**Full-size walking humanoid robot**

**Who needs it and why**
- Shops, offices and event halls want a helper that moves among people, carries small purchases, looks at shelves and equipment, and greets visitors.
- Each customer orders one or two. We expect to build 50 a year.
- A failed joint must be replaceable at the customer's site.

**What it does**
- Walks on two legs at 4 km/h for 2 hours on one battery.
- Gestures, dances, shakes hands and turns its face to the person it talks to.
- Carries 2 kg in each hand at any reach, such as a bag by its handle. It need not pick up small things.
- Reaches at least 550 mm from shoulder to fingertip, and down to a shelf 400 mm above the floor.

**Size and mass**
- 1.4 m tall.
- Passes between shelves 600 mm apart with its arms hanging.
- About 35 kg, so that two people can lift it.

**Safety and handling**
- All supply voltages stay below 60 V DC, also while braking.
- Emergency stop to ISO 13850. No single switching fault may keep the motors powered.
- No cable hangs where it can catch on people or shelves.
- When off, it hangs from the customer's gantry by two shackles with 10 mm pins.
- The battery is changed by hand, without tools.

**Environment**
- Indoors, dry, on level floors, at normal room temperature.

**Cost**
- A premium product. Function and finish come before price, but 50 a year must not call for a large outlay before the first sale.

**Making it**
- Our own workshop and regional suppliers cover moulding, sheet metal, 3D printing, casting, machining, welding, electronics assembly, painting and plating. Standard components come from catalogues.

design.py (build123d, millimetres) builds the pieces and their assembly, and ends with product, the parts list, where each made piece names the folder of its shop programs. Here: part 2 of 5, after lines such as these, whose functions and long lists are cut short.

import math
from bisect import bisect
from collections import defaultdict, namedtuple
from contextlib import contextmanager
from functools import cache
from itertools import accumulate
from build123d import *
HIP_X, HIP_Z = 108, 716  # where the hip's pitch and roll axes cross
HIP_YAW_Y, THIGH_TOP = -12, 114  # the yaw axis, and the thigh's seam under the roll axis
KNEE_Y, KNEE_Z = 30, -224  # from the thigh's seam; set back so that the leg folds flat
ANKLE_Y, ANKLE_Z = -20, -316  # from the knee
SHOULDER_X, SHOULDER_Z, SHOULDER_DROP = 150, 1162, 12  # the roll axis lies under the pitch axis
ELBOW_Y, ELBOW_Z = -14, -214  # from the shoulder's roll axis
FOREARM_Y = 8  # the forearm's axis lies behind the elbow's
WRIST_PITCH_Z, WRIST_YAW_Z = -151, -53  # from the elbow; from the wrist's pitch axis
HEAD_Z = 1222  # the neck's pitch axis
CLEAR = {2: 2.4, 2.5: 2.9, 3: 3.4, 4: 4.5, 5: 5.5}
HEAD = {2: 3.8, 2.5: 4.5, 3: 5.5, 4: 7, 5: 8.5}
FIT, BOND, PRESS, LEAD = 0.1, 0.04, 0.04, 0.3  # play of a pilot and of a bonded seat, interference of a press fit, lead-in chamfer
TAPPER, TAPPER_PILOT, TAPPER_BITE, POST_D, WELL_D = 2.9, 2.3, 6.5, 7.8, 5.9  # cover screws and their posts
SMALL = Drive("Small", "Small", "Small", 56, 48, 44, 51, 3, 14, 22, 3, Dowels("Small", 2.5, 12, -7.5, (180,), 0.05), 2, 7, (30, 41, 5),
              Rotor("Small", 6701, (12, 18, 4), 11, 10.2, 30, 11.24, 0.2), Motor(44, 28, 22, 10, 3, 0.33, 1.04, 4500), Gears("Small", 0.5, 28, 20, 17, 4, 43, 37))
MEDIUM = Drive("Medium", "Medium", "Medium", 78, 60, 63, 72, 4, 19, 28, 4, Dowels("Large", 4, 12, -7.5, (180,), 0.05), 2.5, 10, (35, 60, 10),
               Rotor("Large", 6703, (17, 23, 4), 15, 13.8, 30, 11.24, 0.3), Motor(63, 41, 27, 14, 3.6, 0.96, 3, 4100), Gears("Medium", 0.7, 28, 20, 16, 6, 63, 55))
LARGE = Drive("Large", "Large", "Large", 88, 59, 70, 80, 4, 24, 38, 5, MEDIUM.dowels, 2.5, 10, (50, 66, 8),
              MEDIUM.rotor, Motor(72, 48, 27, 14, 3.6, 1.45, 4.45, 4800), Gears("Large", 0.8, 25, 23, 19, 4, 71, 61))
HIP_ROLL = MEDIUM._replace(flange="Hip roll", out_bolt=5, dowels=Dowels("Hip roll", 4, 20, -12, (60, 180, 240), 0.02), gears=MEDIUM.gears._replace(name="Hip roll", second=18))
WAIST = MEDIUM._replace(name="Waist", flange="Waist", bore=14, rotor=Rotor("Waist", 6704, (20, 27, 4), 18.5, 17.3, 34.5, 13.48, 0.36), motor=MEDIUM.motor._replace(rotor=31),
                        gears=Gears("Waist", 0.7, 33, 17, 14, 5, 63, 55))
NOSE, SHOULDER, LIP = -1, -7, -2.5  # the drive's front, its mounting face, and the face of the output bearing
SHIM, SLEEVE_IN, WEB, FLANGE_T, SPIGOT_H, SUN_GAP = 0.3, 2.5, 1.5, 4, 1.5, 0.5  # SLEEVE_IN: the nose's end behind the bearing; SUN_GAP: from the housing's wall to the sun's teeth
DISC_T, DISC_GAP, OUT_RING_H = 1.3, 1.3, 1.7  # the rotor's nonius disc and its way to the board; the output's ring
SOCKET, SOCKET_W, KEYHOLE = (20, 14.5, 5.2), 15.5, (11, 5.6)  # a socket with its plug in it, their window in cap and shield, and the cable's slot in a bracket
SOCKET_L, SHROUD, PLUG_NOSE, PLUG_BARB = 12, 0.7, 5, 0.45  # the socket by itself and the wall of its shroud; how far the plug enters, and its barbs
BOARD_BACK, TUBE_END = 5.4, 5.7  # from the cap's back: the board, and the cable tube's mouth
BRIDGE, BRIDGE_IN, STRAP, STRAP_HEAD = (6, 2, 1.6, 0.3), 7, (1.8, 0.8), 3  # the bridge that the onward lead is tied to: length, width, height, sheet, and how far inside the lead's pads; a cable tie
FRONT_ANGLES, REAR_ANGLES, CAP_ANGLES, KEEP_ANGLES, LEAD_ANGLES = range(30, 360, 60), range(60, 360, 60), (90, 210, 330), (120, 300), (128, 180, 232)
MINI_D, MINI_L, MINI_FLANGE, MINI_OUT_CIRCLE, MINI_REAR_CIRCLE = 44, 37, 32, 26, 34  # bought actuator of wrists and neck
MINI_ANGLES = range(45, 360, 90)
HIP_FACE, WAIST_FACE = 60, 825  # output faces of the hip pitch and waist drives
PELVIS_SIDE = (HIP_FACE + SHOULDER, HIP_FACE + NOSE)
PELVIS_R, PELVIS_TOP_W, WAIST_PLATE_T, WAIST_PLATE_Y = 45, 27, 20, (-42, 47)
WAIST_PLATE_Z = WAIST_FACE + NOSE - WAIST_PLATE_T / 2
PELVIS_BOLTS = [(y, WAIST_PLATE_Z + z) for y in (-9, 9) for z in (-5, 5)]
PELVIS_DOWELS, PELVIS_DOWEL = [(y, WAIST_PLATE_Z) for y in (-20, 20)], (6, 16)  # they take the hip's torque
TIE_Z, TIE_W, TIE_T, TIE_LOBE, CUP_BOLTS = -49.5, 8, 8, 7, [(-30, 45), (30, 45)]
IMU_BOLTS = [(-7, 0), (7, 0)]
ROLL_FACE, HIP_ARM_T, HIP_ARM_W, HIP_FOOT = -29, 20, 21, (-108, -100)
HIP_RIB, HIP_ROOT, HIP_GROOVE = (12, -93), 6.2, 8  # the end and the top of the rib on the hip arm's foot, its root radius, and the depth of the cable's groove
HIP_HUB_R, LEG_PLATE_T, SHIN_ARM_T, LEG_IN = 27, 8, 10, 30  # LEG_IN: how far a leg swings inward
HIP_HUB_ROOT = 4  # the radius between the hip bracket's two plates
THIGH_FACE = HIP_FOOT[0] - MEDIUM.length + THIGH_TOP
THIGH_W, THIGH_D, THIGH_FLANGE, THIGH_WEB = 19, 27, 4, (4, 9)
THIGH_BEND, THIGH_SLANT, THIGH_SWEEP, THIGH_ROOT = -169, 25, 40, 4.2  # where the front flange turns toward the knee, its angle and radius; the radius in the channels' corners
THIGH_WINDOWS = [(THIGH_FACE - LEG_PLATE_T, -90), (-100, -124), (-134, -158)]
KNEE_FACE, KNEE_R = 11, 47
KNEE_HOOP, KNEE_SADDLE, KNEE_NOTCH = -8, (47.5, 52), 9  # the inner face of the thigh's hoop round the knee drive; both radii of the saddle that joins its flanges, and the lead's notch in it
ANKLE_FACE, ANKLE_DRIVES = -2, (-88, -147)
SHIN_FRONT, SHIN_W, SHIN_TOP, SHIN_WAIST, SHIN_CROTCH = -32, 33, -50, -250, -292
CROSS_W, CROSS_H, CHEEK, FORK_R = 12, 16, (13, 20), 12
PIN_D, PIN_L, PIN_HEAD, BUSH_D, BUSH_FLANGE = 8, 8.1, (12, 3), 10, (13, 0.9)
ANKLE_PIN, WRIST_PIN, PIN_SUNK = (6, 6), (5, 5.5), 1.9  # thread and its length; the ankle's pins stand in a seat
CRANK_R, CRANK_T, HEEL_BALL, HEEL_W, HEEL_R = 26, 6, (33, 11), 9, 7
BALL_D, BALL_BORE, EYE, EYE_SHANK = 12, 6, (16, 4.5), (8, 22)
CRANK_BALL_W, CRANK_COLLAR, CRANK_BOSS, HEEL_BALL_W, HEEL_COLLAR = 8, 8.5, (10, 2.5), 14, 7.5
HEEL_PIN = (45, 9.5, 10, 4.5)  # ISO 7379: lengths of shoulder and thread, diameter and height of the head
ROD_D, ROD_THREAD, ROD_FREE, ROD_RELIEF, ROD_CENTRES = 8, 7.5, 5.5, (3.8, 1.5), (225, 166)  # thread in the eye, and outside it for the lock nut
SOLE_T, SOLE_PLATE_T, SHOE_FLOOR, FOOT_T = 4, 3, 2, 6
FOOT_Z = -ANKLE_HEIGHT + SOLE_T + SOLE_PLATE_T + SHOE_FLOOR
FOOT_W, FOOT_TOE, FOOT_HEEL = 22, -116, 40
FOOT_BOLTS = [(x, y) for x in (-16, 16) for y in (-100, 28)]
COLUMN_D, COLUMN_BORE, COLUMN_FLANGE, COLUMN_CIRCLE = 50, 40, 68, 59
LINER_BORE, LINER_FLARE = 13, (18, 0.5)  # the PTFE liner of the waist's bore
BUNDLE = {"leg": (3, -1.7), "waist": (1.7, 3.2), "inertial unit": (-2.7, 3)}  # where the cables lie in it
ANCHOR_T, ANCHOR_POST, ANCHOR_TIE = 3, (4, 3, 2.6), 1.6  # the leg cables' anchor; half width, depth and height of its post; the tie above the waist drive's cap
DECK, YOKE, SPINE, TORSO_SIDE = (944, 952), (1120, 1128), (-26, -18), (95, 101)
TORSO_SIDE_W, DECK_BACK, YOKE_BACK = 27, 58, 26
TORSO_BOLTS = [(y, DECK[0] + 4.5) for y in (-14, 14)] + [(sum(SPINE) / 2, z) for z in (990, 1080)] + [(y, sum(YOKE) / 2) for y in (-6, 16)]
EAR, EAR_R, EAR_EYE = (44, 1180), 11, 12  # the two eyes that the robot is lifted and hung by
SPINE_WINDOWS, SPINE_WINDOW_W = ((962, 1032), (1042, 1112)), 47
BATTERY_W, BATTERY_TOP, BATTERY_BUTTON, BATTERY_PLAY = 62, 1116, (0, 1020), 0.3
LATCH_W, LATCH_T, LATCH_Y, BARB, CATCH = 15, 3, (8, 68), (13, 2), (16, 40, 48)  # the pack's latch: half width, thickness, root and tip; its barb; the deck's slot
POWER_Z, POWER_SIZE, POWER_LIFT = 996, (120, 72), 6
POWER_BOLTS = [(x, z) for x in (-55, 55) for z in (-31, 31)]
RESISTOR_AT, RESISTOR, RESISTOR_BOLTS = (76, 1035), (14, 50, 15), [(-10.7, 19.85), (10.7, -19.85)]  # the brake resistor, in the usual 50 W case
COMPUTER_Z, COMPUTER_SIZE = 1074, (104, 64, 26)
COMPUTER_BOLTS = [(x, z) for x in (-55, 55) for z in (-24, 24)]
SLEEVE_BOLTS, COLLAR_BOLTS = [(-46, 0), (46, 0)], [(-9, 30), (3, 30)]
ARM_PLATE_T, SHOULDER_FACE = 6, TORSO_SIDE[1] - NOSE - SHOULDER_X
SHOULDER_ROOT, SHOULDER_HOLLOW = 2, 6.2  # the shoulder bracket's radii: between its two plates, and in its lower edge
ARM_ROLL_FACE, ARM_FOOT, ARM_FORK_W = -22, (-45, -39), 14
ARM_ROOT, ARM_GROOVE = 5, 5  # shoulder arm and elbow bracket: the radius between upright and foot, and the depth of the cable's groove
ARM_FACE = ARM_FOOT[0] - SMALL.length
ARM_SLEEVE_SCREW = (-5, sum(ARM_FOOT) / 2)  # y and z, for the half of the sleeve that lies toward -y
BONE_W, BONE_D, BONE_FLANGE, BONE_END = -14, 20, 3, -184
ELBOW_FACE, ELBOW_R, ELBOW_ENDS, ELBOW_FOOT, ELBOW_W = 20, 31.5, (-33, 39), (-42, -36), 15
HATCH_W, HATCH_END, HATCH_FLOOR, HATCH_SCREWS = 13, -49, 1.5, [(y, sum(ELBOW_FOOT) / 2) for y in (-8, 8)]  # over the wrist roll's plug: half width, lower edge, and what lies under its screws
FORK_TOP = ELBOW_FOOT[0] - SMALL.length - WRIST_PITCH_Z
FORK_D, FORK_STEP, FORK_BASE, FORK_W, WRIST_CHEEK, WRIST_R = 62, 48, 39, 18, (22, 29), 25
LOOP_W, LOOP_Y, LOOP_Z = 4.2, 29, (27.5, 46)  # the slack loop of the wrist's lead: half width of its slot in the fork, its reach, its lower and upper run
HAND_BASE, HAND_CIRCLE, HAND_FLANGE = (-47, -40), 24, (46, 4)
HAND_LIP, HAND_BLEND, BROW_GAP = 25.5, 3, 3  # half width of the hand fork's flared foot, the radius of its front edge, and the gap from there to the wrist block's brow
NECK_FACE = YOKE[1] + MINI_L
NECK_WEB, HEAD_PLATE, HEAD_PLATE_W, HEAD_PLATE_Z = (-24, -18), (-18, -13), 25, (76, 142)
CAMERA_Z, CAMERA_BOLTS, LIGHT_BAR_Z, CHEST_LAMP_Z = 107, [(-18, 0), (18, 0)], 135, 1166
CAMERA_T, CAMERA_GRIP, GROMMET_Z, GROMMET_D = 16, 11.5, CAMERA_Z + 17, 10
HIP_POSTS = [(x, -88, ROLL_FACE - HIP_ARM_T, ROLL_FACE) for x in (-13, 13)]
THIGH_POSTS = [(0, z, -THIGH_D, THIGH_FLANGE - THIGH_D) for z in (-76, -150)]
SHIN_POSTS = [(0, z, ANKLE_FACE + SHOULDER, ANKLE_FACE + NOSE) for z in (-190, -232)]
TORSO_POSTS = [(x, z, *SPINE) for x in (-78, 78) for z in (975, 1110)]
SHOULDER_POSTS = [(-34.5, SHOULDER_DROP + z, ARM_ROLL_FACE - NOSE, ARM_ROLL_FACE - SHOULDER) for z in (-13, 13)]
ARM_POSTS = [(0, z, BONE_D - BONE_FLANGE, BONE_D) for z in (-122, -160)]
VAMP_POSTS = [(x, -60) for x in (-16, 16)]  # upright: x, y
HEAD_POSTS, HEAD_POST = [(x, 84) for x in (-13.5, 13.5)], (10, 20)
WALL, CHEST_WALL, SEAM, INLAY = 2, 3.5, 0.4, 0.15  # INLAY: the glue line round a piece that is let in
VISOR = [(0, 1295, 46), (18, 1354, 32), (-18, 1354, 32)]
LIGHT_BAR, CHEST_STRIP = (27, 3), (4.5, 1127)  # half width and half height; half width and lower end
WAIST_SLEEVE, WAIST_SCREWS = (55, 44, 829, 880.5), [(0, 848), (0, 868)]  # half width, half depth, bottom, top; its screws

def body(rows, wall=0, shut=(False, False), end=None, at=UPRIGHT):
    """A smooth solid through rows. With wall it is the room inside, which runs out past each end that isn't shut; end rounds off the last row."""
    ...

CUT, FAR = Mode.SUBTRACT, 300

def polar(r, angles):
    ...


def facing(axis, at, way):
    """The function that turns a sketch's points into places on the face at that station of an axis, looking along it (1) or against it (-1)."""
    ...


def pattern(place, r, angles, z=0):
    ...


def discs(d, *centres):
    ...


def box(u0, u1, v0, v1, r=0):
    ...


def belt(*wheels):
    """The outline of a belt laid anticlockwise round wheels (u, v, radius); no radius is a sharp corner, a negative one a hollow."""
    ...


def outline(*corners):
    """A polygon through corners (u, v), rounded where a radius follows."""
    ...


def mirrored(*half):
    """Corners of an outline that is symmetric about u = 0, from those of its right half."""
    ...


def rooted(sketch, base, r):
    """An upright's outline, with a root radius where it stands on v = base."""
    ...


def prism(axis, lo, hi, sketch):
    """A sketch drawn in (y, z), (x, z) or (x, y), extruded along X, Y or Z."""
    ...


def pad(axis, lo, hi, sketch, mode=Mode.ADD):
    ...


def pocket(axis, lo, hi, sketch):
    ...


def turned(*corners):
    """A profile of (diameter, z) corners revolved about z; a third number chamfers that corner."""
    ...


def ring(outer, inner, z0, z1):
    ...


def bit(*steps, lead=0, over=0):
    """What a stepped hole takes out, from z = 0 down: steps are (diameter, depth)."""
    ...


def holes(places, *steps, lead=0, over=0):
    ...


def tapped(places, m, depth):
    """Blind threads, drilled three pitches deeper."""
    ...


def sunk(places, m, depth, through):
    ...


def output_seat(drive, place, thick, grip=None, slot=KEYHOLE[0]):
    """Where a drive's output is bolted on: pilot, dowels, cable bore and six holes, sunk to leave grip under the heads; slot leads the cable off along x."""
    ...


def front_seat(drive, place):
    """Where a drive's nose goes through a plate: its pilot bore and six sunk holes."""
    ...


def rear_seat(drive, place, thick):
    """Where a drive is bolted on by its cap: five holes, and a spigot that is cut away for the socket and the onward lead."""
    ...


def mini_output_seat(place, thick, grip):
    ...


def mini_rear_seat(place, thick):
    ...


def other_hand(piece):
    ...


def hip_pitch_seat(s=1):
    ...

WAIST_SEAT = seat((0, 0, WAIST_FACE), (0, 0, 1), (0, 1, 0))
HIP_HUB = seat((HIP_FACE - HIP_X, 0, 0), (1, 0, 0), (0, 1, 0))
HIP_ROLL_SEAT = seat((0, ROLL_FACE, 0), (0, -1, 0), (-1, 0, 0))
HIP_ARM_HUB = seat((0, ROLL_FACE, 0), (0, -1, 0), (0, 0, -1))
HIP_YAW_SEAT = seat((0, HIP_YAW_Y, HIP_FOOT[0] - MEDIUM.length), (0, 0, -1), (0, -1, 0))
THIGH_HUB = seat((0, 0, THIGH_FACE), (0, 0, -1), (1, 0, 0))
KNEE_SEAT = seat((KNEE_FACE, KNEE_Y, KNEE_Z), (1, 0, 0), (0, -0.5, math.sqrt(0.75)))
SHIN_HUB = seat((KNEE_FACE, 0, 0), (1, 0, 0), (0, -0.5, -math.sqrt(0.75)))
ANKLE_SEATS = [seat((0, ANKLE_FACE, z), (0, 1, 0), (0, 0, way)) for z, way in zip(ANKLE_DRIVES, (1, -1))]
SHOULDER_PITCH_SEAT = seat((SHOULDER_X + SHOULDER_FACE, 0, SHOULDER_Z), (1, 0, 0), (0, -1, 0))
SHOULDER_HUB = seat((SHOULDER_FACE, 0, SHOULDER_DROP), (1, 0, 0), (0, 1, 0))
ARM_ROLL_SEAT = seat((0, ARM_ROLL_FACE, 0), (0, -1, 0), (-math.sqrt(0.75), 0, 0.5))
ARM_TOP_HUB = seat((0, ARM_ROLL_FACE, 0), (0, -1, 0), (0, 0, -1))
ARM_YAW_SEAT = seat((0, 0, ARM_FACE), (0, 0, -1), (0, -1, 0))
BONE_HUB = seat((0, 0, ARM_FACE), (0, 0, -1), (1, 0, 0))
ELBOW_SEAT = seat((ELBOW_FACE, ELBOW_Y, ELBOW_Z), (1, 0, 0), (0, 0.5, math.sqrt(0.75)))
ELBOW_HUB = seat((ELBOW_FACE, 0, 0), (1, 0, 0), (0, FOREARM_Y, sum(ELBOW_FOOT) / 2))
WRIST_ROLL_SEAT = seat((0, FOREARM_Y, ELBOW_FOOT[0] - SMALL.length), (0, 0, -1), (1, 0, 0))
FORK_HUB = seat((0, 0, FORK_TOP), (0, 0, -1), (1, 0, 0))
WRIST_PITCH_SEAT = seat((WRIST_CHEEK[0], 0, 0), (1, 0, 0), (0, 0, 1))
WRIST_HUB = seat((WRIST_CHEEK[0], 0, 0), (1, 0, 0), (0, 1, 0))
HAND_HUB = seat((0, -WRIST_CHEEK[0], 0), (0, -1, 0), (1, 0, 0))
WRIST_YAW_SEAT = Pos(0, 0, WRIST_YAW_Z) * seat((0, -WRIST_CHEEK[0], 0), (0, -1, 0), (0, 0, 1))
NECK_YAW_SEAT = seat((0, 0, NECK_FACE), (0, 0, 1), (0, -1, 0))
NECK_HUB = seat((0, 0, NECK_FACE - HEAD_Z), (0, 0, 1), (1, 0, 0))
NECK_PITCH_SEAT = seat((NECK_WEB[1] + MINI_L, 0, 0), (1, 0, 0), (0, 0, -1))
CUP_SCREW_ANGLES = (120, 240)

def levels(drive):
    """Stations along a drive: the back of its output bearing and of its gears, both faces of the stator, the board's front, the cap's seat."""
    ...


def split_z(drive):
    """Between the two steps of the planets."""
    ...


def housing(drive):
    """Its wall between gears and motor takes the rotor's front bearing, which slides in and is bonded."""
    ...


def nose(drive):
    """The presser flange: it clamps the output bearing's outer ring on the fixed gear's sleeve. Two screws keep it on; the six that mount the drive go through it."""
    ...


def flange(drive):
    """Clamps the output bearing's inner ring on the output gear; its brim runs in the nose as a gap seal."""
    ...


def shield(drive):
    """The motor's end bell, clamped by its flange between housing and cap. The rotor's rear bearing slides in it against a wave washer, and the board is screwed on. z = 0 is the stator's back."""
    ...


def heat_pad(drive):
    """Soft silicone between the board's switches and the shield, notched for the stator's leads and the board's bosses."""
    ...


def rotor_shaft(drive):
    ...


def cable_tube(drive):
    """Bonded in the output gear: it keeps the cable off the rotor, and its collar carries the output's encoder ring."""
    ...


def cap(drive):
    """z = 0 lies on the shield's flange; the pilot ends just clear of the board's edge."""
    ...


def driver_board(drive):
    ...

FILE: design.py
def carrier(drive):
    """The stepped planets in their cage, which carries no torque: plain discs, drawn as turning with the output"""
    (bearing, gears, *_), split, teeth = levels(drive), split_z(drive), drive.gears
    orbit, top = (teeth.sun + teeth.first) * teeth.module, bearing - WEB - 0.2
    centres = polar(orbit / 2, range(0, 360, 360 // teeth.planets))
    with BuildPart() as part:
        add(ring(orbit + 4, teeth.sun * teeth.module + 1, split + 0.3, top))
        pad("Z", gears + 0.2, split, discs(teeth.first * teeth.module - 0.3, *centres))
        pad("Z", split, top, discs(teeth.second * teeth.module - 0.3, *centres))
    return part.part


def sun(drive):
    """Its teeth are drawn as their pitch circle"""
    foot, split, d, rotor = levels(drive)[1] + SUN_GAP, split_z(drive), drive.gears.sun * drive.gears.module, drive.rotor
    with BuildPart() as part:
        add(turned((rotor.tip, foot, LEAD), (d, foot), (d, split), (rotor.tip, split)))
        pad("Z", foot, split, discs(rotor.tip + 1) - box(-rotor.flats / 2, rotor.flats / 2, -d, d))
    return part.part


def stator(drive):
    """The laminated core, with the heads of its winding at both ends."""
    (_, _, front, back, *_), motor = levels(drive), drive.motor
    with BuildPart() as part:
        add(ring(motor.d - BOND, motor.gap, back, front))
        add(ring(motor.d - 3.4, motor.gap + 1, back - motor.heads, front + motor.heads))
    return part.part


def magnet_ring(drive):
    _, _, front, back, *_ = levels(drive)
    with BuildPart() as part:
        add(ring(drive.motor.gap - 0.6, drive.motor.rotor, back + 0.5, front - 0.5))
    return part.part


def rotor_encoder_ring(drive):
    """Two tracks of fine poles, whose field has died away 2 mm off; its sensor lies on the board's motor side."""
    with BuildPart() as part:
        add(ring(drive.rotor.disc, drive.rotor.tip, 0, DISC_T))
    return part.part


def output_encoder_ring(drive):
    """Two poles; its sensor lies on the board's cap side, and tells at switch-on which turn the rotor is in."""
    with BuildPart() as part:
        add(ring(drive.bore + 4, drive.bore + 2, 0, OUT_RING_H))
    return part.part


def plug_shape():
    _, width, height = SOCKET
    return outline((-width / 2, 0), (width / 2, 0, 1.5), (width / 2, height, 1.5), (-width / 2, height))


def make_drive_socket():
    """Lies on the board; the plug's barbs drop into the windows of its shroud."""
    _, width, height = SOCKET
    with BuildPart() as part:
        pad("X", 0, SOCKET_L, plug_shape())
        pocket("X", SOCKET_L - PLUG_NOSE, SOCKET_L, box(SHROUD - width / 2, width / 2 - SHROUD, SHROUD, height - SHROUD))
        pocket("Y", -width, width, box(SOCKET_L - PLUG_NOSE, SOCKET_L - PLUG_NOSE + 1.8, height / 2 - 1.1, height / 2 + 1.1))
    return part.part


def make_drive_plug():
    """The housing that a lead's four crimped contacts click into, once they have passed the bores; the lead leaves it straight or sideways. A sprung barb on each side holds it in the socket."""
    (length, width, height), tip = SOCKET, SOCKET_L - PLUG_NOSE
    side, low = width / 2 - SHROUD - FIT / 2, SHROUD + FIT / 2
    with BuildPart() as part:
        pad("X", SOCKET_L, length, plug_shape())
        pad("X", tip, SOCKET_L, box(-side, side, low, height - low))
        for s in (1, -1):
            pocket("Z", 0, height, box(tip, SOCKET_L, s * (side - 1.4), s * (side - 0.8)))
            pad("Z", height / 2 - 1, height / 2 + 1, outline(*[(tip, s * side), (tip + 1.7, s * side), (tip + 1.4, s * (side + PLUG_BARB))][::s]))
    return part.part


def make_tie_bridge():
    """Soldered through the board, z = 0, along the onward lead; its pins aren't drawn"""
    length, width, high, sheet = BRIDGE
    with BuildPart() as part:
        pad("X", -width / 2, width / 2, outline(*mirrored((length / 2, 0), (length / 2, sheet), (1.5 + sheet, sheet), (1.5 + sheet, high))))
        pocket("X", -width / 2, width / 2, box(-1.5, 1.5, 0, high - sheet))
    return part.part


def cable_tie(*wheels):
    """Drawn tight round wheels (x, y, radius), its head beside the first."""
    (width, thick), (x, y, r) = STRAP, wheels[0]
    with BuildPart() as part:
        pad("Z", -width / 2, width / 2, belt(*[(u, v, radius + thick) for u, v, radius in wheels]) - belt(*wheels))
        pad("Z", -STRAP_HEAD / 2, STRAP_HEAD / 2, box(x + r + 0.1, x + r + STRAP_HEAD, y - STRAP_HEAD, y, 0.4))
    return part.part


def lead_tie(d):
    """Round an onward lead and the top of its bridge; y = 0 is the board."""
    _, width, high, sheet = BRIDGE
    return cable_tie((0, high + d / 2, d / 2), (-width / 2, high - sheet, 0.03), (width / 2, high - sheet, 0.03))


def make_mini_case():
    with BuildPart() as part:
        add(turned((0, -6), (MINI_FLANGE + 0.1, -6), (MINI_FLANGE + 0.1, NOSE), (MINI_D, NOSE, 0.5), (MINI_D, -MINI_L, 0.5), (0, -MINI_L)))
        holes(pattern(Pos(0, 0, -MINI_L) * Rot(180, 0, 0), MINI_REAR_CIRCLE / 2, MINI_ANGLES), (3, 7))
        pocket("Z", 6 - MINI_L, 18 - MINI_L, box(MINI_D / 2 - 5, MINI_D, -5, 5))  # its two sockets
    return part.part


def make_mini_output():
    with BuildPart() as part:
        add(ring(MINI_FLANGE, 0, -5.95, 0))
        holes(pattern(Pos(), MINI_OUT_CIRCLE / 2, FRONT_ANGLES), (3, 5.95))
    return part.part


# ---- Standard parts
def cap_screw(m, length):
    """ISO 4762."""
    with BuildPart() as part:
        add(turned((0, -length), (m, -length), (m, 0), (HEAD[m], 0), (HEAD[m], m), (0, m)))
        pocket("Z", 0.45 * m, m, outline(*polar(0.48 * m, range(0, 360, 60))))
    return part.part


def button_screw(m, length):
    """ISO 7380."""
    with BuildPart() as part:
        add(turned((0, -length), (m, -length), (m, 0), (1.9 * m, 0), (1.9 * m, 0.1 * m), (1.5 * m, 0.35 * m), (0.9 * m, 0.55 * m), (0, 0.55 * m)))
        pocket("Z", 0.15 * m, m, outline(*polar(0.36 * m, range(0, 360, 60))))
    return part.part


def make_lock_nut():
    """ISO 4035, M5."""
    with BuildPart() as part:
        pad("Z", 0, 2.5, outline(*polar(4.6, range(0, 360, 60))) - discs(5))
    return part.part


def make_grommet():
    """z = 0 is the back of the plate."""
    t = HEAD_PLATE[0] - HEAD_PLATE[1]
    with BuildPart() as part:
        add(turned((7, 1.5), (12, 1.5, 0.5), (12, 0), (GROMMET_D, 0), (GROMMET_D, t), (12, t), (12, t - 1.5, 0.5), (7, t - 1.5)))
    return part.part


def tapping_screw(length):
    with BuildPart() as part:
        add(turned((0, -length), (0.6, -length), (TAPPER, 2.3 - length), (TAPPER, 0), (5.5, 0), (5.5, 1.4), (3.6, 2.4), (0, 2.4)))
    return part.part


def dowel(d, length):
    with BuildPart() as part:
        add(turned((0, 0), (d, 0, LEAD), (d, length, LEAD), (0, length)))
    return part.part


def make_insert():
    with BuildPart() as part:
        add(ring(4, 3, -6, 0))
    return part.part


def pivot_pin(m, length, sunk=0):
    """Low-head shoulder screw."""
    with BuildPart() as part:
        add(turned((0, -sunk - length), (m, -sunk - length), (m, -sunk), (PIN_D - 0.02, -sunk), (PIN_D - 0.02, PIN_L), (PIN_HEAD[0], PIN_L), (PIN_HEAD[0], PIN_L + PIN_HEAD[1], 0.5), (0, PIN_L + PIN_HEAD[1])))
        pocket("Z", PIN_L, PIN_L + PIN_HEAD[1], outline(*polar(2.3, range(0, 360, 60))))
    return part.part


def make_bush():
    """Flanged bronze bush; z = 0 is the inner face of the cheek."""
    with BuildPart() as part:
        add(turned((PIN_D + 0.02, -BUSH_FLANGE[1]), (BUSH_FLANGE[0], -BUSH_FLANGE[1]), (BUSH_FLANGE[0], 0), (BUSH_D + PRESS, 0), (BUSH_D + PRESS, 7, LEAD), (PIN_D + 0.02, 7)))
    return part.part


def make_rod_eye():
    """The housing of a rod end: its bore lies along x, its M5 shank along -z."""
    with BuildPart() as part:
        pad("X", -EYE[1] / 2, EYE[1] / 2, belt((0, 0, EYE[0] / 2), (0, -10, 3)))
        add(turned((0, -EYE_SHANK[1]), (EYE_SHANK[0], -EYE_SHANK[1]), (EYE_SHANK[0], -11), (EYE[1] - 0.5, -8.5), (0, -8.5)))
        Sphere(BALL_D / 2 + 0.02, rotation=(0, 90, 0), mode=CUT)
        holes([Pos(0, 0, -EYE_SHANK[1]) * Rot(180, 0, 0)], (5, ROD_THREAD + 2.5))
    return part.part


def rod_ball(width, collar):
    with BuildPart() as part:
        Sphere(BALL_D / 2)
        Cylinder(collar / 2, width)
        pad("Z", -width / 2, width / 2, discs(BALL_D + 1), Mode.INTERSECT)
        Cylinder(BALL_BORE / 2 + 0.01, width, mode=CUT)
    return part.part


def make_heel_pin():
    """Shoulder screw; z = 0 lies under its head."""
    shoulder, threaded, head, high = HEEL_PIN
    with BuildPart() as part:
        add(turned((0, -shoulder - threaded), (5, -shoulder - threaded, 0.5), (5, -shoulder), (BALL_BORE - 0.02, -shoulder), (BALL_BORE - 0.02, 0), (head, 0), (head, high, 0.5), (0, high)))
        pocket("Z", high / 2, high, outline(*polar(1.75, range(0, 360, 60))))
    return part.part


def make_small_housing():
    return housing(SMALL)


def make_small_nose():
    return nose(SMALL)


def make_small_output_flange():
    return flange(SMALL)


def make_small_shield():
    return shield(SMALL)


def make_small_heat_pad():
    return heat_pad(SMALL)


def make_small_rotor_shaft():
    return rotor_shaft(SMALL)


def make_small_cable_tube():
    return cable_tube(SMALL)


def make_small_cap():
    return cap(SMALL)


def make_small_driver_board():
    return driver_board(SMALL)


def make_medium_housing():
    return housing(MEDIUM)


def make_medium_nose():
    return nose(MEDIUM)


def make_medium_output_flange():
    return flange(MEDIUM)


def make_medium_shield():
    return shield(MEDIUM)


def make_medium_heat_pad():
    return heat_pad(MEDIUM)


def make_medium_rotor_shaft():
    return rotor_shaft(MEDIUM)


def make_medium_cable_tube():
    return cable_tube(MEDIUM)


def make_medium_cap():
    return cap(MEDIUM)


def make_medium_driver_board():
    return driver_board(MEDIUM)


def make_hip_roll_output_flange():
    return flange(HIP_ROLL)


def make_waist_housing():
    return housing(WAIST)


def make_waist_output_flange():
    return flange(WAIST)


def make_waist_shield():
    return shield(WAIST)


def make_waist_rotor_shaft():
    return rotor_shaft(WAIST)


def make_waist_cable_tube():
    return cable_tube(WAIST)


def make_waist_driver_board():
    return driver_board(WAIST)


def make_large_housing():
    return housing(LARGE)


def make_large_nose():
    return nose(LARGE)


def make_large_output_flange():
    return flange(LARGE)


def make_large_shield():
    return shield(LARGE)


def make_large_heat_pad():
    return heat_pad(LARGE)


def make_large_rotor_shaft():
    return rotor_shaft(LARGE)


def make_large_cable_tube():
    return cable_tube(LARGE)


def make_large_cap():
    return cap(LARGE)


def make_large_driver_board():
    return driver_board(LARGE)


# ---- Pelvis and legs: frames
def make_pelvis_side():
    top, from_hip = WAIST_FACE + NOSE - HIP_Z, lambda points: [(y, z - HIP_Z) for y, z in points]
    with BuildPart() as part:
        pad("X", *PELVIS_SIDE, belt((0, TIE_Z, TIE_LOBE), (0, 0, PELVIS_R), (PELVIS_TOP_W - 8, top - 8, 8), (8 - PELVIS_TOP_W, top - 8, 8), (0, 0, PELVIS_R)))
        pocket("X", *PELVIS_SIDE, outline(*mirrored((16, 54, 5), (11, 80, 5))))
        front_seat(LARGE, hip_pitch_seat())
        outside = facing("X", PELVIS_SIDE[1], 1)
        holes(outside(from_hip(PELVIS_BOLTS)), (CLEAR[5], 6))
        holes(outside(from_hip(PELVIS_DOWELS)), (PELVIS_DOWEL[0] + 0.02, 6))
        sunk(outside([(0, TIE_Z)]), 4, 4, 6)
        holes(outside(CUP_BOLTS), (3, 6))
    return part.part


def make_waist_plate():
    top, half, (front, back) = WAIST_FACE + NOSE, PELVIS_SIDE[0], WAIST_PLATE_Y
    d, depth = PELVIS_DOWEL[0], PELVIS_DOWEL[1] - 5
    reamed = turned((0, 0), (d, 0), (d, -depth), (0, -depth - 0.3 * d))  # ends in the drill's point
    with BuildPart() as part:
        pad("Z", top - WAIST_PLATE_T, top, outline(*mirrored((22, front, 12), (half, -PELVIS_TOP_W), (half, PELVIS_TOP_W), (22, back, 12))))
        pocket("Z", top - WAIST_PLATE_T, WAIST_FACE + SHOULDER, discs(WAIST.d + 0.6))
        front_seat(WAIST, WAIST_SEAT)
        for s in (1, -1):
            tapped(facing("X", s * half, s)(PELVIS_BOLTS), 5, 11.2)
            add([place * reamed for place in facing("X", s * half, s)(PELVIS_DOWELS)], mode=CUT)
        tapped(facing("Y", back, 1)([(x, WAIST_PLATE_Z + z) for x, z in IMU_BOLTS]), 2, 5.5)
    return part.part


def make_pelvis_tie():
    with BuildPart() as part:
        pad("X", -PELVIS_SIDE[0], PELVIS_SIDE[0], box(-TIE_W, TIE_W, -TIE_T / 2, TIE_T / 2))
        for s in (1, -1):
            tapped(facing("X", s * PELVIS_SIDE[0], s)([(0, 0)]), 4, 10)
        post_holes([(0, 0, -TIE_W, TIE_W)])
    return part.part


def post_holes(posts):
    for x, z, front, back in posts:
        holes(facing("Y", back, 1)([(x, z)]), (CLEAR[3], back - front))


def make_hip_bracket():
    """Joins the pitch drive's output to the roll drive."""
    x, front, back = HIP_FACE - HIP_X, ROLL_FACE - NOSE, ROLL_FACE - SHOULDER
    with BuildPart() as part:
        pad("X", x, x + LEG_PLATE_T + HIP_HUB_ROOT, belt((0, 0, HIP_HUB_R), (front, HIP_HUB_R), (front, -HIP_HUB_R)))
        pocket("Z", -FAR, FAR, box(x + LEG_PLATE_T, FAR, back, FAR, HIP_HUB_ROOT))
        pocket("Y", back, FAR, discs(MEDIUM.d + 0.6))  # clears the roll drive
        pad("Y", front, back, belt((0, 0, MEDIUM.d / 2 + 1.5), (x, HIP_HUB_R), (x, -HIP_HUB_R)))
        output_seat(LARGE, HIP_HUB, LEG_PLATE_T + HIP_HUB_ROOT, grip=3, slot=HIP_HUB_R)
        front_seat(MEDIUM, HIP_ROLL_SEAT)
    return part.part


def make_hip_arm():
    """Joins the roll drive's output to the cap of the yaw drive; a rib carries its upright across the foot."""
    front, top, toe, half = ROLL_FACE - HIP_ARM_T, HIP_FOOT[1], HIP_ARM_W + HIP_ROOT + 0.3, KEYHOLE[1] / 2
    with BuildPart() as part:
        pad("Y", front, ROLL_FACE, rooted(belt((0, 0, HIP_ARM_W), (-HIP_ARM_W, top), (HIP_ARM_W, top)), top, HIP_ROOT))
        pad("Y", ROLL_FACE, HIP_RIB[0], rooted(box(-HIP_ARM_W, HIP_ARM_W, top, HIP_RIB[1]), top, HIP_ROOT))
        pad("Z", *HIP_FOOT, belt((0, HIP_YAW_Y, MEDIUM.d / 2 + 1), (-toe, front), (toe, front)) & box(-FAR, FAR, front, FAR))
        output_seat(HIP_ROLL, HIP_ARM_HUB, HIP_ARM_T, grip=LEG_PLATE_T)
        rear_seat(MEDIUM, HIP_YAW_SEAT, LEG_PLATE_T)
        pocket("Y", front, front + HIP_GROOVE, box(-half, half, HIP_FOOT[0], 0))
        post_holes(HIP_POSTS)
    return part.part


def thigh_side(w, top):
    """The thigh's beam from the side, w inside its flanges' outer faces; it ends within the knee."""
    slant, end = math.radians(THIGH_SLANT), KNEE_Z
    bend_z = THIGH_BEND + w * math.tan(slant / 2)
    return outline((w - THIGH_D, top), (w - THIGH_D, bend_z, THIGH_SWEEP - w), (w - THIGH_D + (bend_z - end) * math.tan(slant), end), (THIGH_D - w, end), (THIGH_D - w, top))


@cache
def make_left_thigh_frame():
    """An I-beam from the yaw drive's output to the knee. Both flanges run into a saddle, which stands on a hoop round the knee drive and on its ring."""
    under, knee, (low, high) = THIGH_FACE - LEG_PLATE_T, (KNEE_Y, KNEE_Z), KNEE_SADDLE
    on_circle = lambda sketch, r: [v for v in sketch.vertices() if abs(math.dist((v.X, v.Y), knee) - r) < 0.01 and v.X < KNEE_Y]
    with BuildSketch() as channel:
        add(thigh_side(THIGH_FLANGE, under) - discs(2 * high, knee))
        fillet([*channel.vertices().group_by(Axis.Y)[-1], *on_circle(channel, high)], THIGH_ROOT)
    with BuildSketch() as core:
        add(thigh_side(0, THIGH_FACE) + discs(2 * KNEE_R, knee))
        fillet(on_circle(core, KNEE_R), THIGH_ROOT)
    with BuildPart() as part:
        pad("X", -THIGH_W, THIGH_W, thigh_side(0, THIGH_FACE) - discs(2 * low, knee))
        pad("X", KNEE_HOOP, KNEE_FACE + NOSE, core.sketch)
        pocket("X", -THIGH_W, THIGH_WEB[0], channel.sketch)
        pocket("X", THIGH_WEB[1], THIGH_W, channel.sketch)
        pocket("X", KNEE_HOOP, KNEE_FACE + SHOULDER, discs(LARGE.d + 0.6, knee))
        add(KNEE_SEAT * prism("Z", -FAR, KNEE_HOOP - KNEE_FACE, box(0, high + 1, -KNEE_NOTCH / 2, KNEE_NOTCH / 2)), mode=CUT)
        for span in THIGH_WINDOWS:
            pocket("X", *THIGH_WEB, box(-12, 12, *span, THIGH_ROOT))
        output_seat(MEDIUM, THIGH_HUB, LEG_PLATE_T)
        front_seat(LARGE, KNEE_SEAT)
        for x, z, front, _ in THIGH_POSTS:
            holes(facing("Y", THIGH_D, 1)([(x, z)]), (POST_D + 0.2, THIGH_FLANGE))
        post_holes(THIGH_POSTS)
    return part.part


def make_right_thigh_frame():
    return other_hand(make_left_thigh_frame())


@cache
def make_left_shin_frame():
    """A channel that holds both ankle drives; its arm goes on the knee's output, its sides end as the ankle's fork."""
    web, (upper, lower), room = (ANKLE_FACE + SHOULDER, ANKLE_FACE + NOSE), ANKLE_DRIVES, SMALL.d / 2 + 0.6
    with BuildPart() as part:
        pad("Y", SHIN_FRONT, web[1], belt((CHEEK[1], ANKLE_Z - FORK_R), (CHEEK[1] + 30, SHIN_WAIST, -30), (0, lower, SHIN_W), (SHIN_W - 11, SHIN_TOP - 10, 10), (11 - SHIN_W, SHIN_TOP - 10, 10),
                                          (0, lower, SHIN_W), (-CHEEK[1] - 30, SHIN_WAIST, -30), (-CHEEK[1], ANKLE_Z - FORK_R)))
        pad("X", -SHIN_W, SHIN_W, belt((ANKLE_Y, ANKLE_Z, FORK_R), (web[1], SHIN_CROTCH), (web[1], 0), (SHIN_FRONT, 0)), Mode.INTERSECT)
        pocket("Y", SHIN_FRONT, web[0], belt((0, upper, room), (0, lower, room), (0, SHIN_WAIST - 12, CHEEK[0]), (0, lower, room)))
        pocket("Y", SHIN_FRONT, web[1], box(-CHEEK[0], CHEEK[0], ANKLE_Z - 30, SHIN_CROTCH, 6.2))
        pad("X", KNEE_FACE, KNEE_FACE + SHIN_ARM_T, belt((0, 0, HIP_HUB_R), (SHIN_FRONT, SHIN_TOP), (web[1], SHIN_TOP)))
        output_seat(LARGE, SHIN_HUB, SHIN_ARM_T, grip=3, slot=32)
        holes(pattern(SHIN_HUB, HIP_HUB_R - 3.5, CUP_SCREW_ANGLES, SHIN_ARM_T), (3, SHIN_ARM_T))
        for place in ANKLE_SEATS:
            front_seat(SMALL, place)
        holes(facing("X", CHEEK[1], 1)([(ANKLE_Y, ANKLE_Z)]), (BUSH_D, 2 * CHEEK[1]))
        post_holes(SHIN_POSTS)
    return part.part


def make_right_shin_frame():
    return other_hand(make_left_shin_frame())


def make_ankle_cross():
    with BuildPart() as part:
        pad("Z", -CROSS_H / 2, CROSS_H / 2, outline(*mirrored((7, -CROSS_W), (CROSS_W, -7), (CROSS_W, 7), (7, CROSS_W))))
        for axis in "XY":
            for s in (1, -1):
                holes(facing(axis, s * CROSS_W, s)([(0, 0)]), (PIN_D, PIN_SUNK), (6, PIN_SUNK + ANKLE_PIN[1] + 1.5), (5, CROSS_W))
    return part.part

def make_foot_plate():
    """The foot's frame, with two lugs for the roll pins; the rear one runs on into the heel post for the rods."""
    top, saddle, (heel, crest) = FOOT_Z + FOOT_T, -23, (v + HEEL_R for v in HEEL_BALL)
    with BuildPart() as part:
        pad("X", -HEEL_W, HEEL_W, outline((-80, FOOT_Z), (heel, FOOT_Z), (heel, crest, HEEL_R - 0.1), (heel - 2 * HEEL_R, crest, 5), (heel - 2 * HEEL_R, HEEL_W, 3.2), (CHEEK[0], HEEL_W),
                                          (CHEEK[0], saddle, 4.2), (-CHEEK[0], saddle, 4.2), (-CHEEK[0], HEEL_W), (-CHEEK[1], HEEL_W, 3), (-CHEEK[1], saddle, 8), (-70, top, 20), (-80, top)))
        pad("Z", FOOT_Z, top, box(-FOOT_W, FOOT_W, FOOT_TOE, FOOT_HEEL, 10))
        pocket("X", -HEEL_W, HEEL_W, box(CHEEK[1], heel - HEEL_R, top + 4, -14, 5.2))
        holes(facing("Y", heel, 1)([(0, 0)]), (PIN_HEAD[0] + 0.4, heel - CHEEK[1]), (BUSH_D, heel + CHEEK[1]))
        holes(facing("X", HEEL_W, 1)([HEEL_BALL]), (BALL_BORE, 2 * HEEL_W))
        holes(facing("Z", FOOT_Z, -1)(FOOT_BOLTS), (4, FOOT_T))
        holes(facing("Z", FOOT_Z, -1)(VAMP_POSTS), (CLEAR[3], FOOT_T))
    return part.part


def make_ankle_crank():
    with BuildPart() as part:
        pad("Z", 0, CRANK_T, belt((0, 0, 16), (CRANK_R, 0, 6)))
        output_seat(SMALL, Pos(), CRANK_T, grip=3.5, slot=0)
        pad("Z", CRANK_T, CRANK_T + CRANK_BOSS[1], discs(CRANK_BOSS[0], (CRANK_R, 0)))
        holes([Pos(CRANK_R, 0, CRANK_T + CRANK_BOSS[1])], (BALL_BORE, CRANK_T + CRANK_BOSS[1]))
    return part.part


def ankle_rod(centres):
    """z = 0 is the middle of the upper ball; both ends are M5, and half turns of an eye set the length."""
    top, bottom, run = -EYE_SHANK[1] - ROD_FREE, EYE_SHANK[1] + ROD_FREE - centres, ROD_FREE + ROD_THREAD
    with BuildPart() as part:
        add(turned((0, top + run), (5, top + run, 0.5), (5, top), (ROD_D, top), (ROD_D, bottom), (5, bottom), (5, bottom - run, 0.5), (0, bottom - run)))
        add([ring(ROD_D, ROD_RELIEF[0], z, z + ROD_RELIEF[1]) for z in (top, bottom - ROD_RELIEF[1])], mode=CUT)
    return part.part


def make_long_rod():
    return ankle_rod(ROD_CENTRES[0])


def make_short_rod():
    return ankle_rod(ROD_CENTRES[1])


# ---- Torso: frame
COLUMN_WINDOW = (890, 930)


def make_waist_column():
    foot, top = WAIST_FACE + LEG_PLATE_T, DECK[0]
    with BuildPart() as part:
        add(turned((0, WAIST_FACE), (COLUMN_D, WAIST_FACE, LEAD), (COLUMN_D, top - 8), (COLUMN_FLANGE, top - 8, LEAD), (COLUMN_FLANGE, top, LEAD), (COLUMN_BORE, top, LEAD), (COLUMN_BORE, foot), (0, foot)))
        output_seat(WAIST, Pos(0, 0, WAIST_FACE), LEG_PLATE_T, slot=0)
        pocket("Z", WAIST_FACE, WAIST_FACE + SPIGOT_H + LINER_FLARE[1], discs(WAIST.spigot))
        holes(pattern(Pos(0, 0, top), COLUMN_CIRCLE / 2, MINI_ANGLES), (4, 8))
        pocket("Y", -COLUMN_D, -10, box(-7, 7, *COLUMN_WINDOW, 6.2))
        for s in (1, -1):
            holes(facing("Y", s * COLUMN_D / 2, s)(WAIST_SCREWS), (3, 8))
    return part.part


def make_waist_liner():
    """Lies in the waist's cable tube, its flared end shut in under the column; z = 0 is the output's face."""
    with BuildPart() as part:
        add(ring(WAIST.bore - BOND, LINER_BORE, TUBE_END - WAIST.length, SPIGOT_H))
        add(ring(LINER_FLARE[0], LINER_BORE, SPIGOT_H, SPIGOT_H + LINER_FLARE[1]))
    return part.part


def anchor_bolts():
    return polar(WAIST.circle / 2, [90 + a for a in REAR_ANGLES[1::2]])


def anchor_post():
    """Its half width, its back and the face that the leg cables lie on."""
    face = BUNDLE["leg"][1] - LEG_CABLE / 2
    return ANCHOR_POST[0], face - ANCHOR_POST[1], face


def make_cable_anchor():
    """Screwed under the waist drive's cap, z = 0. Both leg cables are tied to its post, so that no twist reaches their plugs."""
    (half, back, face), high = anchor_post(), ANCHOR_POST[2]
    with BuildPart() as part:
        for x, y in anchor_bolts():
            pad("Z", -ANCHOR_T, 0, belt((0, face - 5, 5), (x, y, 4.5)))
        pad("Z", -ANCHOR_T, high, box(-half, half, back, face, 1))
        pad("Z", high, high + 1.2, box(-half, half, back - 1, face, 1))  # keeps the tie on
        holes(facing("Z", 0, 1)(anchor_bolts()), (CLEAR[WAIST.bolt], ANCHOR_T))
    return part.part


def make_anchor_tie():
    (half, back, _), (x, y) = anchor_post(), BUNDLE["leg"]
    return cable_tie((x, y, LEG_CABLE / 2), (-x, y, LEG_CABLE / 2), (1 - half, back + 1, 1), (half - 1, back + 1, 1))


def side_threads(z_range):
    for s in (1, -1):
        tapped(facing("X", s * TORSO_SIDE[0], s)([p for p in TORSO_BOLTS if z_range[0] < p[1] < z_range[1] and (p[0] > SPINE[1]) == (z_range[1] - z_range[0] < 20)]), 4, 8)


def make_deck():
    """Stands on the waist column and carries the battery."""
    half = TORSO_SIDE[0]
    with BuildPart() as part:
        pad("Z", *DECK, outline(*mirrored((40, -36, 10), (52, SPINE[0], 10), (half, SPINE[0]), (half, YOKE_BACK), (BATTERY_W + 4, DECK_BACK, 8))))
        for s in (1, -1):
            pocket("Z", *DECK, outline((s * 40, -14, 6), (s * 82, -14, 6), (s * 82, 20, 6), (s * 60, 44, 6), (s * 40, 44, 6)))
        pocket("Z", *DECK, discs(COLUMN_BORE))
        sunk(pattern(Pos(0, 0, DECK[1]), COLUMN_CIRCLE / 2, MINI_ANGLES), 4, 5, 8)
        side_threads(DECK)
        pocket("Z", *DECK, box(-CATCH[0], CATCH[0], *CATCH[1:], 2.2))
    return part.part


def resistor_bolts():
    return [(RESISTOR_AT[0] + x, RESISTOR_AT[1] + z) for x, z in RESISTOR_BOLTS]


def make_spine():
    """The bulkhead in front of the battery, which carries the electronics and the covers."""
    with BuildPart() as part:
        pad("Y", *SPINE, box(-TORSO_SIDE[0], TORSO_SIDE[0], DECK[1], YOKE[1]))
        for span in SPINE_WINDOWS:
            pocket("Y", *SPINE, box(-SPINE_WINDOW_W, SPINE_WINDOW_W, *span, 10))
        pocket("Y", *SPINE, box(-83, -62, 1000, 1070, 8))
        side_threads((DECK[1], YOKE[0]))
        front = facing("Y", SPINE[0], -1)
        holes(front([(x, z + POWER_Z) for x, z in POWER_BOLTS] + [(x, z + COMPUTER_Z) for x, z in COMPUTER_BOLTS] + resistor_bolts()), (3, 8))
        post_holes(TORSO_POSTS)
    return part.part


def make_yoke():
    """Ties the shoulders together and carries the neck."""
    with BuildPart() as part:
        pad("Z", *YOKE, box(-TORSO_SIDE[0], TORSO_SIDE[0], SPINE[1], YOKE_BACK))
        for s in (1, -1):
            pocket("Z", *YOKE, box(s * 54, s * 82, -9, 17, 8))
        mini_rear_seat(NECK_YAW_SEAT, YOKE[1] - YOKE[0])
        holes(facing("Z", YOKE[1], 1)(SLEEVE_BOLTS), (3, 8))
        side_threads(YOKE)
    return part.part


@cache
def make_left_torso_side():
    """Holds the shoulder's pitch drive; its ear stands out through the back cover."""
    r = SMALL.d / 2 + 1
    with BuildPart() as part:
        pad("X", *TORSO_SIDE, belt((0, SHOULDER_Z, r), (-43.5, 1138, -20), (5 - TORSO_SIDE_W, 1080, 5), (4 - TORSO_SIDE_W, DECK[0] + 4, 4), (TORSO_SIDE_W - 4, DECK[0] + 4, 4), (43.5, 1138, -20)))
        pad("X", *TORSO_SIDE, belt((0, SHOULDER_Z, r), (37.5, SHOULDER_Z - 2, -8), (*EAR, EAR_R)))
        holes(facing("X", TORSO_SIDE[1], 1)([EAR]), (EAR_EYE, 6))
        for z0, z1 in ((962, 1030), (1040, 1110)):
            pocket("X", *TORSO_SIDE, box(-13, 17, z0, z1, 10))
        front_seat(SMALL, SHOULDER_PITCH_SEAT)
        sunk(facing("X", TORSO_SIDE[1], 1)(TORSO_BOLTS), 4, 4, 6)
    return part.part


def make_right_torso_side():
    return other_hand(make_left_torso_side())


# ---- Arms: frames
@cache
def make_left_shoulder_bracket():
    """Joins the pitch drive's output to the roll drive."""
    front, back, x, r = ARM_ROLL_FACE - NOSE, ARM_ROLL_FACE - SHOULDER, SHOULDER_FACE + ARM_PLATE_T, 18
    toe, top, bottom = x + SHOULDER_ROOT, SHOULDER_DROP + r, SHOULDER_DROP - r
    with BuildPart() as part:
        pad("X", SHOULDER_FACE, toe, belt((0, SHOULDER_DROP, r), (front, top), (front, bottom)))
        pocket("Z", -FAR, FAR, box(x, FAR, back, FAR, SHOULDER_ROOT))
        pad("Y", front, back, belt((0, 0, SMALL.d / 2 + 1), (toe, top), (x, bottom), (toe, bottom - SHOULDER_HOLLOW, -SHOULDER_HOLLOW)))
        output_seat(SMALL, SHOULDER_HUB, ARM_PLATE_T)
        front_seat(SMALL, ARM_ROLL_SEAT)
        post_holes(SHOULDER_POSTS)
    return part.part


def make_right_shoulder_bracket():
    return other_hand(make_left_shoulder_bracket())


def cable_groove(hub, length):
    """Leads the cable down the outer face of an upright, behind its root radius."""
    add(hub * prism("Z", ARM_PLATE_T - ARM_GROOVE, ARM_PLATE_T, belt((0, 0, KEYHOLE[1] / 2), (length, 0, KEYHOLE[1] / 2))), mode=CUT)


def make_shoulder_arm():
    """Joins the roll drive's output to the cap of the yaw drive."""
    front = ARM_ROLL_FACE - ARM_PLATE_T
    with BuildPart() as part:
        pad("Y", front, ARM_ROLL_FACE + ARM_ROOT, rooted(belt((0, 0, 16), (-ARM_FORK_W, ARM_FOOT[1]), (ARM_FORK_W, ARM_FOOT[1])), ARM_FOOT[1], 2.2))
        pocket("X", -FAR, FAR, box(ARM_ROLL_FACE, FAR, ARM_FOOT[1], FAR, ARM_ROOT))
        pad("Z", *ARM_FOOT, belt((0, 0, SMALL.d / 2), (-ARM_FORK_W - 2.5, front), (ARM_FORK_W + 2.5, front)))
        output_seat(SMALL, ARM_TOP_HUB, ARM_PLATE_T)
        cable_groove(ARM_TOP_HUB, -ARM_FOOT[0])
        rear_seat(SMALL, ARM_YAW_SEAT, ARM_PLATE_T)
        for s in (1, -1):
            tapped(facing("X", s * SMALL.d / 2, s)(mirrored(ARM_SLEEVE_SCREW)), 3, 6)
    return part.part


@cache
def make_left_arm_bone():
    """A channel from the yaw drive's output down to the elbow drive's ring."""
    web, inside, r = (ELBOW_FACE + SHOULDER, ELBOW_FACE + NOSE), BONE_D - BONE_FLANGE, SMALL.d / 2 + 1
    with BuildPart() as part:
        pad("X", BONE_W, web[0], box(-BONE_D, BONE_D, BONE_END + 4, ARM_FACE))
        pocket("X", BONE_W, web[0], box(-inside, inside, BONE_END - 20, ARM_FACE - ARM_PLATE_T, 3.2))
        pad("X", *web, belt((-BONE_D, ARM_FACE), (-BONE_D - 8, ELBOW_Z + r + 7, -8), (ELBOW_Y, ELBOW_Z, r), (BONE_D, BONE_END + 4), (BONE_D, ARM_FACE)))
        pocket("X", *web, box(-9, 9, -170, -114, 8))
        output_seat(SMALL, BONE_HUB, ARM_PLATE_T)
        front_seat(SMALL, ELBOW_SEAT)
        for x, z, *_ in ARM_POSTS:
            holes(facing("Y", -BONE_D, -1)([(x, z)]), (POST_D + 0.2, BONE_FLANGE))
        post_holes(ARM_POSTS)
    return part.part


def make_right_arm_bone():
    return other_hand(make_left_arm_bone())


@cache
def make_left_elbow_bracket():
    """Joins the elbow drive's output to the cap of the wrist's roll drive."""
    outer, half = ELBOW_FACE + ARM_PLATE_T, ELBOW_W
    with BuildPart() as part:
        pad("X", ELBOW_FACE - ARM_ROOT, outer, rooted(belt((0, 0, 21), (FOREARM_Y - half, ELBOW_FOOT[1]), (FOREARM_Y + half, ELBOW_FOOT[1])), ELBOW_FOOT[1], 2.2))
        pocket("Y", -FAR, FAR, box(-FAR, ELBOW_FACE, ELBOW_FOOT[1], FAR, ARM_ROOT))
        pad("Z", *ELBOW_FOOT, belt((0, FOREARM_Y, SMALL.d / 2), (outer, FOREARM_Y - half - 4), (outer, FOREARM_Y + half + 4)) - box(outer, 40, -30, 40))
        output_seat(SMALL, ELBOW_HUB, ARM_PLATE_T)
        cable_groove(ELBOW_HUB, -ELBOW_FOOT[0] + 2)
        holes(pattern(ELBOW_HUB, 17.5, CUP_SCREW_ANGLES, ARM_PLATE_T), (3, ARM_PLATE_T))
        rear_seat(SMALL, WRIST_ROLL_SEAT, ARM_PLATE_T)
        tapped(facing("Y", FOREARM_Y + SMALL.d / 2, 1)([(0, sum(ELBOW_FOOT) / 2)]), 3, 6)
        tapped(facing("X", outer, 1)([(FOREARM_Y + y, z) for y, z in HATCH_SCREWS]), 3, 6)
    return part.part


def make_right_elbow_bracket():
    return other_hand(make_left_elbow_bracket())


def make_wrist_fork():
    """Turns on the roll drive; one cheek is bolted to the pitch actuator, the other takes a bush."""
    r, (inner, outer) = FORK_D / 2, WRIST_CHEEK
    with BuildPart() as part:
        pad("Z", -FORK_W, FORK_STEP, discs(FORK_D) & box(-outer, outer, -r - 1, r + 1))
        pad("X", -r, r, belt((0, 0, FORK_W), (FORK_W + 8, FORK_BASE - 8, -8), (r, FORK_BASE), (r, FORK_TOP), (-r, FORK_TOP), (-r, FORK_BASE), (-FORK_W - 8, FORK_BASE - 8, -8)), Mode.INTERSECT)
        pocket("Y", -r, r, box(-inner, inner, -40, FORK_BASE, 6.2))
        pad("Z", FORK_STEP, FORK_TOP, discs(SMALL.d - 6))
        pocket("Z", FORK_BASE, FORK_TOP - ARM_PLATE_T, discs(32))
        pocket("Y", 0, r, box(-LOOP_W, LOOP_W, 0, LOOP_Z[1] + LOOP_W + 1, LOOP_W - 0.1))  # guides the lead's slack loop
        output_seat(SMALL, FORK_HUB, ARM_PLATE_T)
        mini_output_seat(WRIST_HUB, outer - inner, 3)
        holes(facing("X", -outer, -1)([(0, 0)]), (BUSH_D, outer - inner))
    return part.part


def make_wrist_block():
    """Two crossed barrels, for the pitch and the yaw actuator."""
    half = WRIST_CHEEK[0] + NOSE
    with BuildPart() as part:
        pad("X", -half, half, belt((0, 0, WRIST_R), (-half, -24), (half, -24)))
        pad("Y", -half, half, belt((0, WRIST_YAW_Z, WRIST_R), (half, WRIST_YAW_Z + 24), (-half, WRIST_YAW_Z + 24)))
        pad("Z", WRIST_YAW_Z + 24, -24, box(-half, half, -half, half))
        pad("Y", -WRIST_R, -half, box(-half, half, WRIST_YAW_Z + WRIST_CHEEK[1], 0))  # the brow over the hand fork's plate
        pocket("Y", -WRIST_R, -half, discs(2 * (WRIST_CHEEK[1] + BROW_GAP), (0, WRIST_YAW_Z)))
        for place in (WRIST_PITCH_SEAT, WRIST_YAW_SEAT):
            holes([place * Pos(0, 0, NOSE)], (MINI_D + 0.1, MINI_L + NOSE), lead=LEAD)
            mini_rear_seat(place, 2 * half - MINI_L - NOSE)
            holes([place * Pos(0, 0, NOSE - 2 * half) * Rot(180, 0, 0)], (WRIST_PIN[0], 2 * half - MINI_L - NOSE))
        for x in (-8, 8):
            pocket("Y", -WRIST_R, 1.6 - WRIST_R, box(x - 2.5, x + 2.5, -13, 15, 2.4))  # the two grooves in front
        pocket("Y", -6, WRIST_R, box(-10, 4, WRIST_YAW_Z + 17, FORK_BASE, 4.2))  # the cables' way to the sockets on top of both actuators
    return part.part


def make_hand_fork():
    """The round plate with six screws in front of the wrist, a smaller cheek behind, and the flared base for the hand."""
    (inner, outer), (bottom, top), half = WRIST_CHEEK, HAND_BASE, 23
    front = belt((0, 0, outer), (-half - 6.2, top, -6.2), (-HAND_LIP, bottom), (HAND_LIP, bottom), (half + 6.2, top, -6.2))
    with BuildPart() as part:
        pad("Y", -outer, outer, front)
        fillet([e for e in part.edges().group_by(Axis.Y)[0] if e.center().Z > bottom + 0.1], HAND_BLEND)
        pocket("Y", 0, outer, box(-FAR, FAR, top, FAR))
        pad("Y", 0, outer, belt((0, 0, 14), (-half, top), (half, top)))
        pocket("X", -outer, outer, box(-inner, inner, top, 40, 6.2))
        mini_output_seat(HAND_HUB, outer - inner, 3)
        holes(facing("Y", outer, 1)([(0, 0)]), (BUSH_D, outer - inner))
        holes(pattern(Pos(0, 0, top), HAND_CIRCLE / 2, MINI_ANGLES), (CLEAR[3], top - bottom))
        holes([Pos(0, 0, bottom) * Rot(180, 0, 0)], (12, top - bottom), lead=LEAD)
    return part.part


# ---- Neck: frames
def make_neck_bracket():
    face = NECK_FACE - HEAD_Z
    with BuildPart() as part:
        pad("Z", face, face + ARM_PLATE_T, belt((0, 0, 18), (NECK_WEB[0], 12.5), (NECK_WEB[0], -12.5)))
        pad("X", *NECK_WEB, rooted(belt((0, 0, 21), (-32, -36, -20), (-10, face + ARM_PLATE_T), (10, face + ARM_PLATE_T), (32, -36, -20)), face + ARM_PLATE_T, 2.2))
        mini_output_seat(NECK_HUB, ARM_PLATE_T, ARM_PLATE_T)
        mini_rear_seat(NECK_PITCH_SEAT, NECK_WEB[1] - NECK_WEB[0])
    return part.part


def make_head_carrier():
    """Goes on the pitch actuator, and holds the collar, the camera, the light and the shell."""
    x, (bottom, top), half = NECK_WEB[1] + MINI_L, HEAD_PLATE_Z, HEAD_PLATE_W
    with BuildPart() as part:
        pad("X", x, x + ARM_PLATE_T, belt((0, 0, -HEAD_PLATE[0]), (HEAD_PLATE[1], 100), (HEAD_PLATE[0], 100)))
        pad("Y", *HEAD_PLATE, outline((-half, bottom, 5), (x, bottom, 6.2), (x, bottom - 16), (half, bottom - 16), (half, top, 5), (-half, top, 5)))
        mini_output_seat(NECK_PITCH_SEAT, ARM_PLATE_T, 3)
        holes(facing("X", half, 1)(COLLAR_BOLTS), (3, ARM_PLATE_T))
        back = facing("Y", HEAD_PLATE[1], 1)
        holes(back(HEAD_POSTS), (3, 5))
        holes(back([(x, z + CAMERA_Z) for x, z in CAMERA_BOLTS]), (3, 5))
        holes(back([(0, GROMMET_Z)]), (GROMMET_D, 5))
    return part.part


# ---- Covers: printed in PA12, then painted; the visor and the two lights in clear resin, polished and tinted
def posts_of(posts):
    return [prism("Y", -FAR, FAR, discs(POST_D, p[:2])) for p in posts]


def post_screw(post):
    """The length of the screw through a post, and the floor under its head."""
    lug = post[3] - post[2]
    length = 13 if lug <= 4 else 16 if lug <= 7 else 19 if lug <= 10 else 25 if lug <= 16 else 32
    return length, length - lug - TAPPER_BITE


def skin(rows, keep=(), cuts=(), inner=None, **ends):
    """A hollow shell; keep is what stays of its room, as posts and walls; inner: the rows that the room follows, where the wall is thicker."""
    with BuildPart() as room:
        add(body(inner or rows, WALL, **ends))
        if keep:
            add(list(keep), mode=CUT)
    with BuildPart() as part:
        add(body(rows, **ends))
        add(room.part, mode=CUT)
        for cut in cuts:
            add(cut, mode=CUT)
    return part.part


def half(shell, side, split, posts):
    """The front (-1) or back (1) of a shell, parted along split (y, z). The screws come from behind."""
    line = [(y + side * SEAM / 2, z) for y, z in split]
    with BuildPart() as other:
        pad("X", -FAR, FAR, outline(*line, (-side * FAR, line[-1][1]), (-side * FAR, line[0][1])))
        for x, z, front, back in posts:
            face, room = back if side > 0 else front, discs(POST_D + 0.4, (x, z))
            pad("Y", *sorted((face, -side * FAR)), room)
            pocket("Y", *sorted((face, side * FAR)), room)
    bores = []
    for post in posts:
        x, z, front, back = post
        bores += ([facing("Y", back, -1)([(x, z)])[0] * bit((CLEAR[3] - 0.2, post_screw(post)[1]), (WELL_D, FAR), over=0.1)] if side > 0 else
                  [facing("Y", front, 1)([(x, z)])[0] * bit((TAPPER_PILOT, TAPPER_BITE + 1), over=0.1)])
    with BuildPart() as part:
        add(shell)
        add(other.part, mode=CUT)
        add(bores, mode=CUT)
    return part.part


def flat(y):
    return [(y, -5 * FAR), (y, 5 * FAR)]


def trimmed(shell, *cuts, within=None):
    with BuildPart() as part:
        add(shell)
        if within:
            add(within, mode=Mode.INTERSECT)
        if cuts:
            add(list(cuts), mode=CUT)
    return part.part


# Head
def visor_window(play=0):
    return prism("Y", -FAR, play - 6, belt(*[(x, z, r + play) for x, z, r in VISOR])) - prism("Y", HEAD_PLATE[0], 0, box(-30, 30, HEAD_Z + 70, HEAD_Z + 100))


def light_bar_window(play=0):
    w, h, z = LIGHT_BAR[0] + play, LIGHT_BAR[1] + play, HEAD_Z + LIGHT_BAR_Z
    return prism("Y", -FAR, 0, box(-w, w, z - h, z + h, h - 0.1))
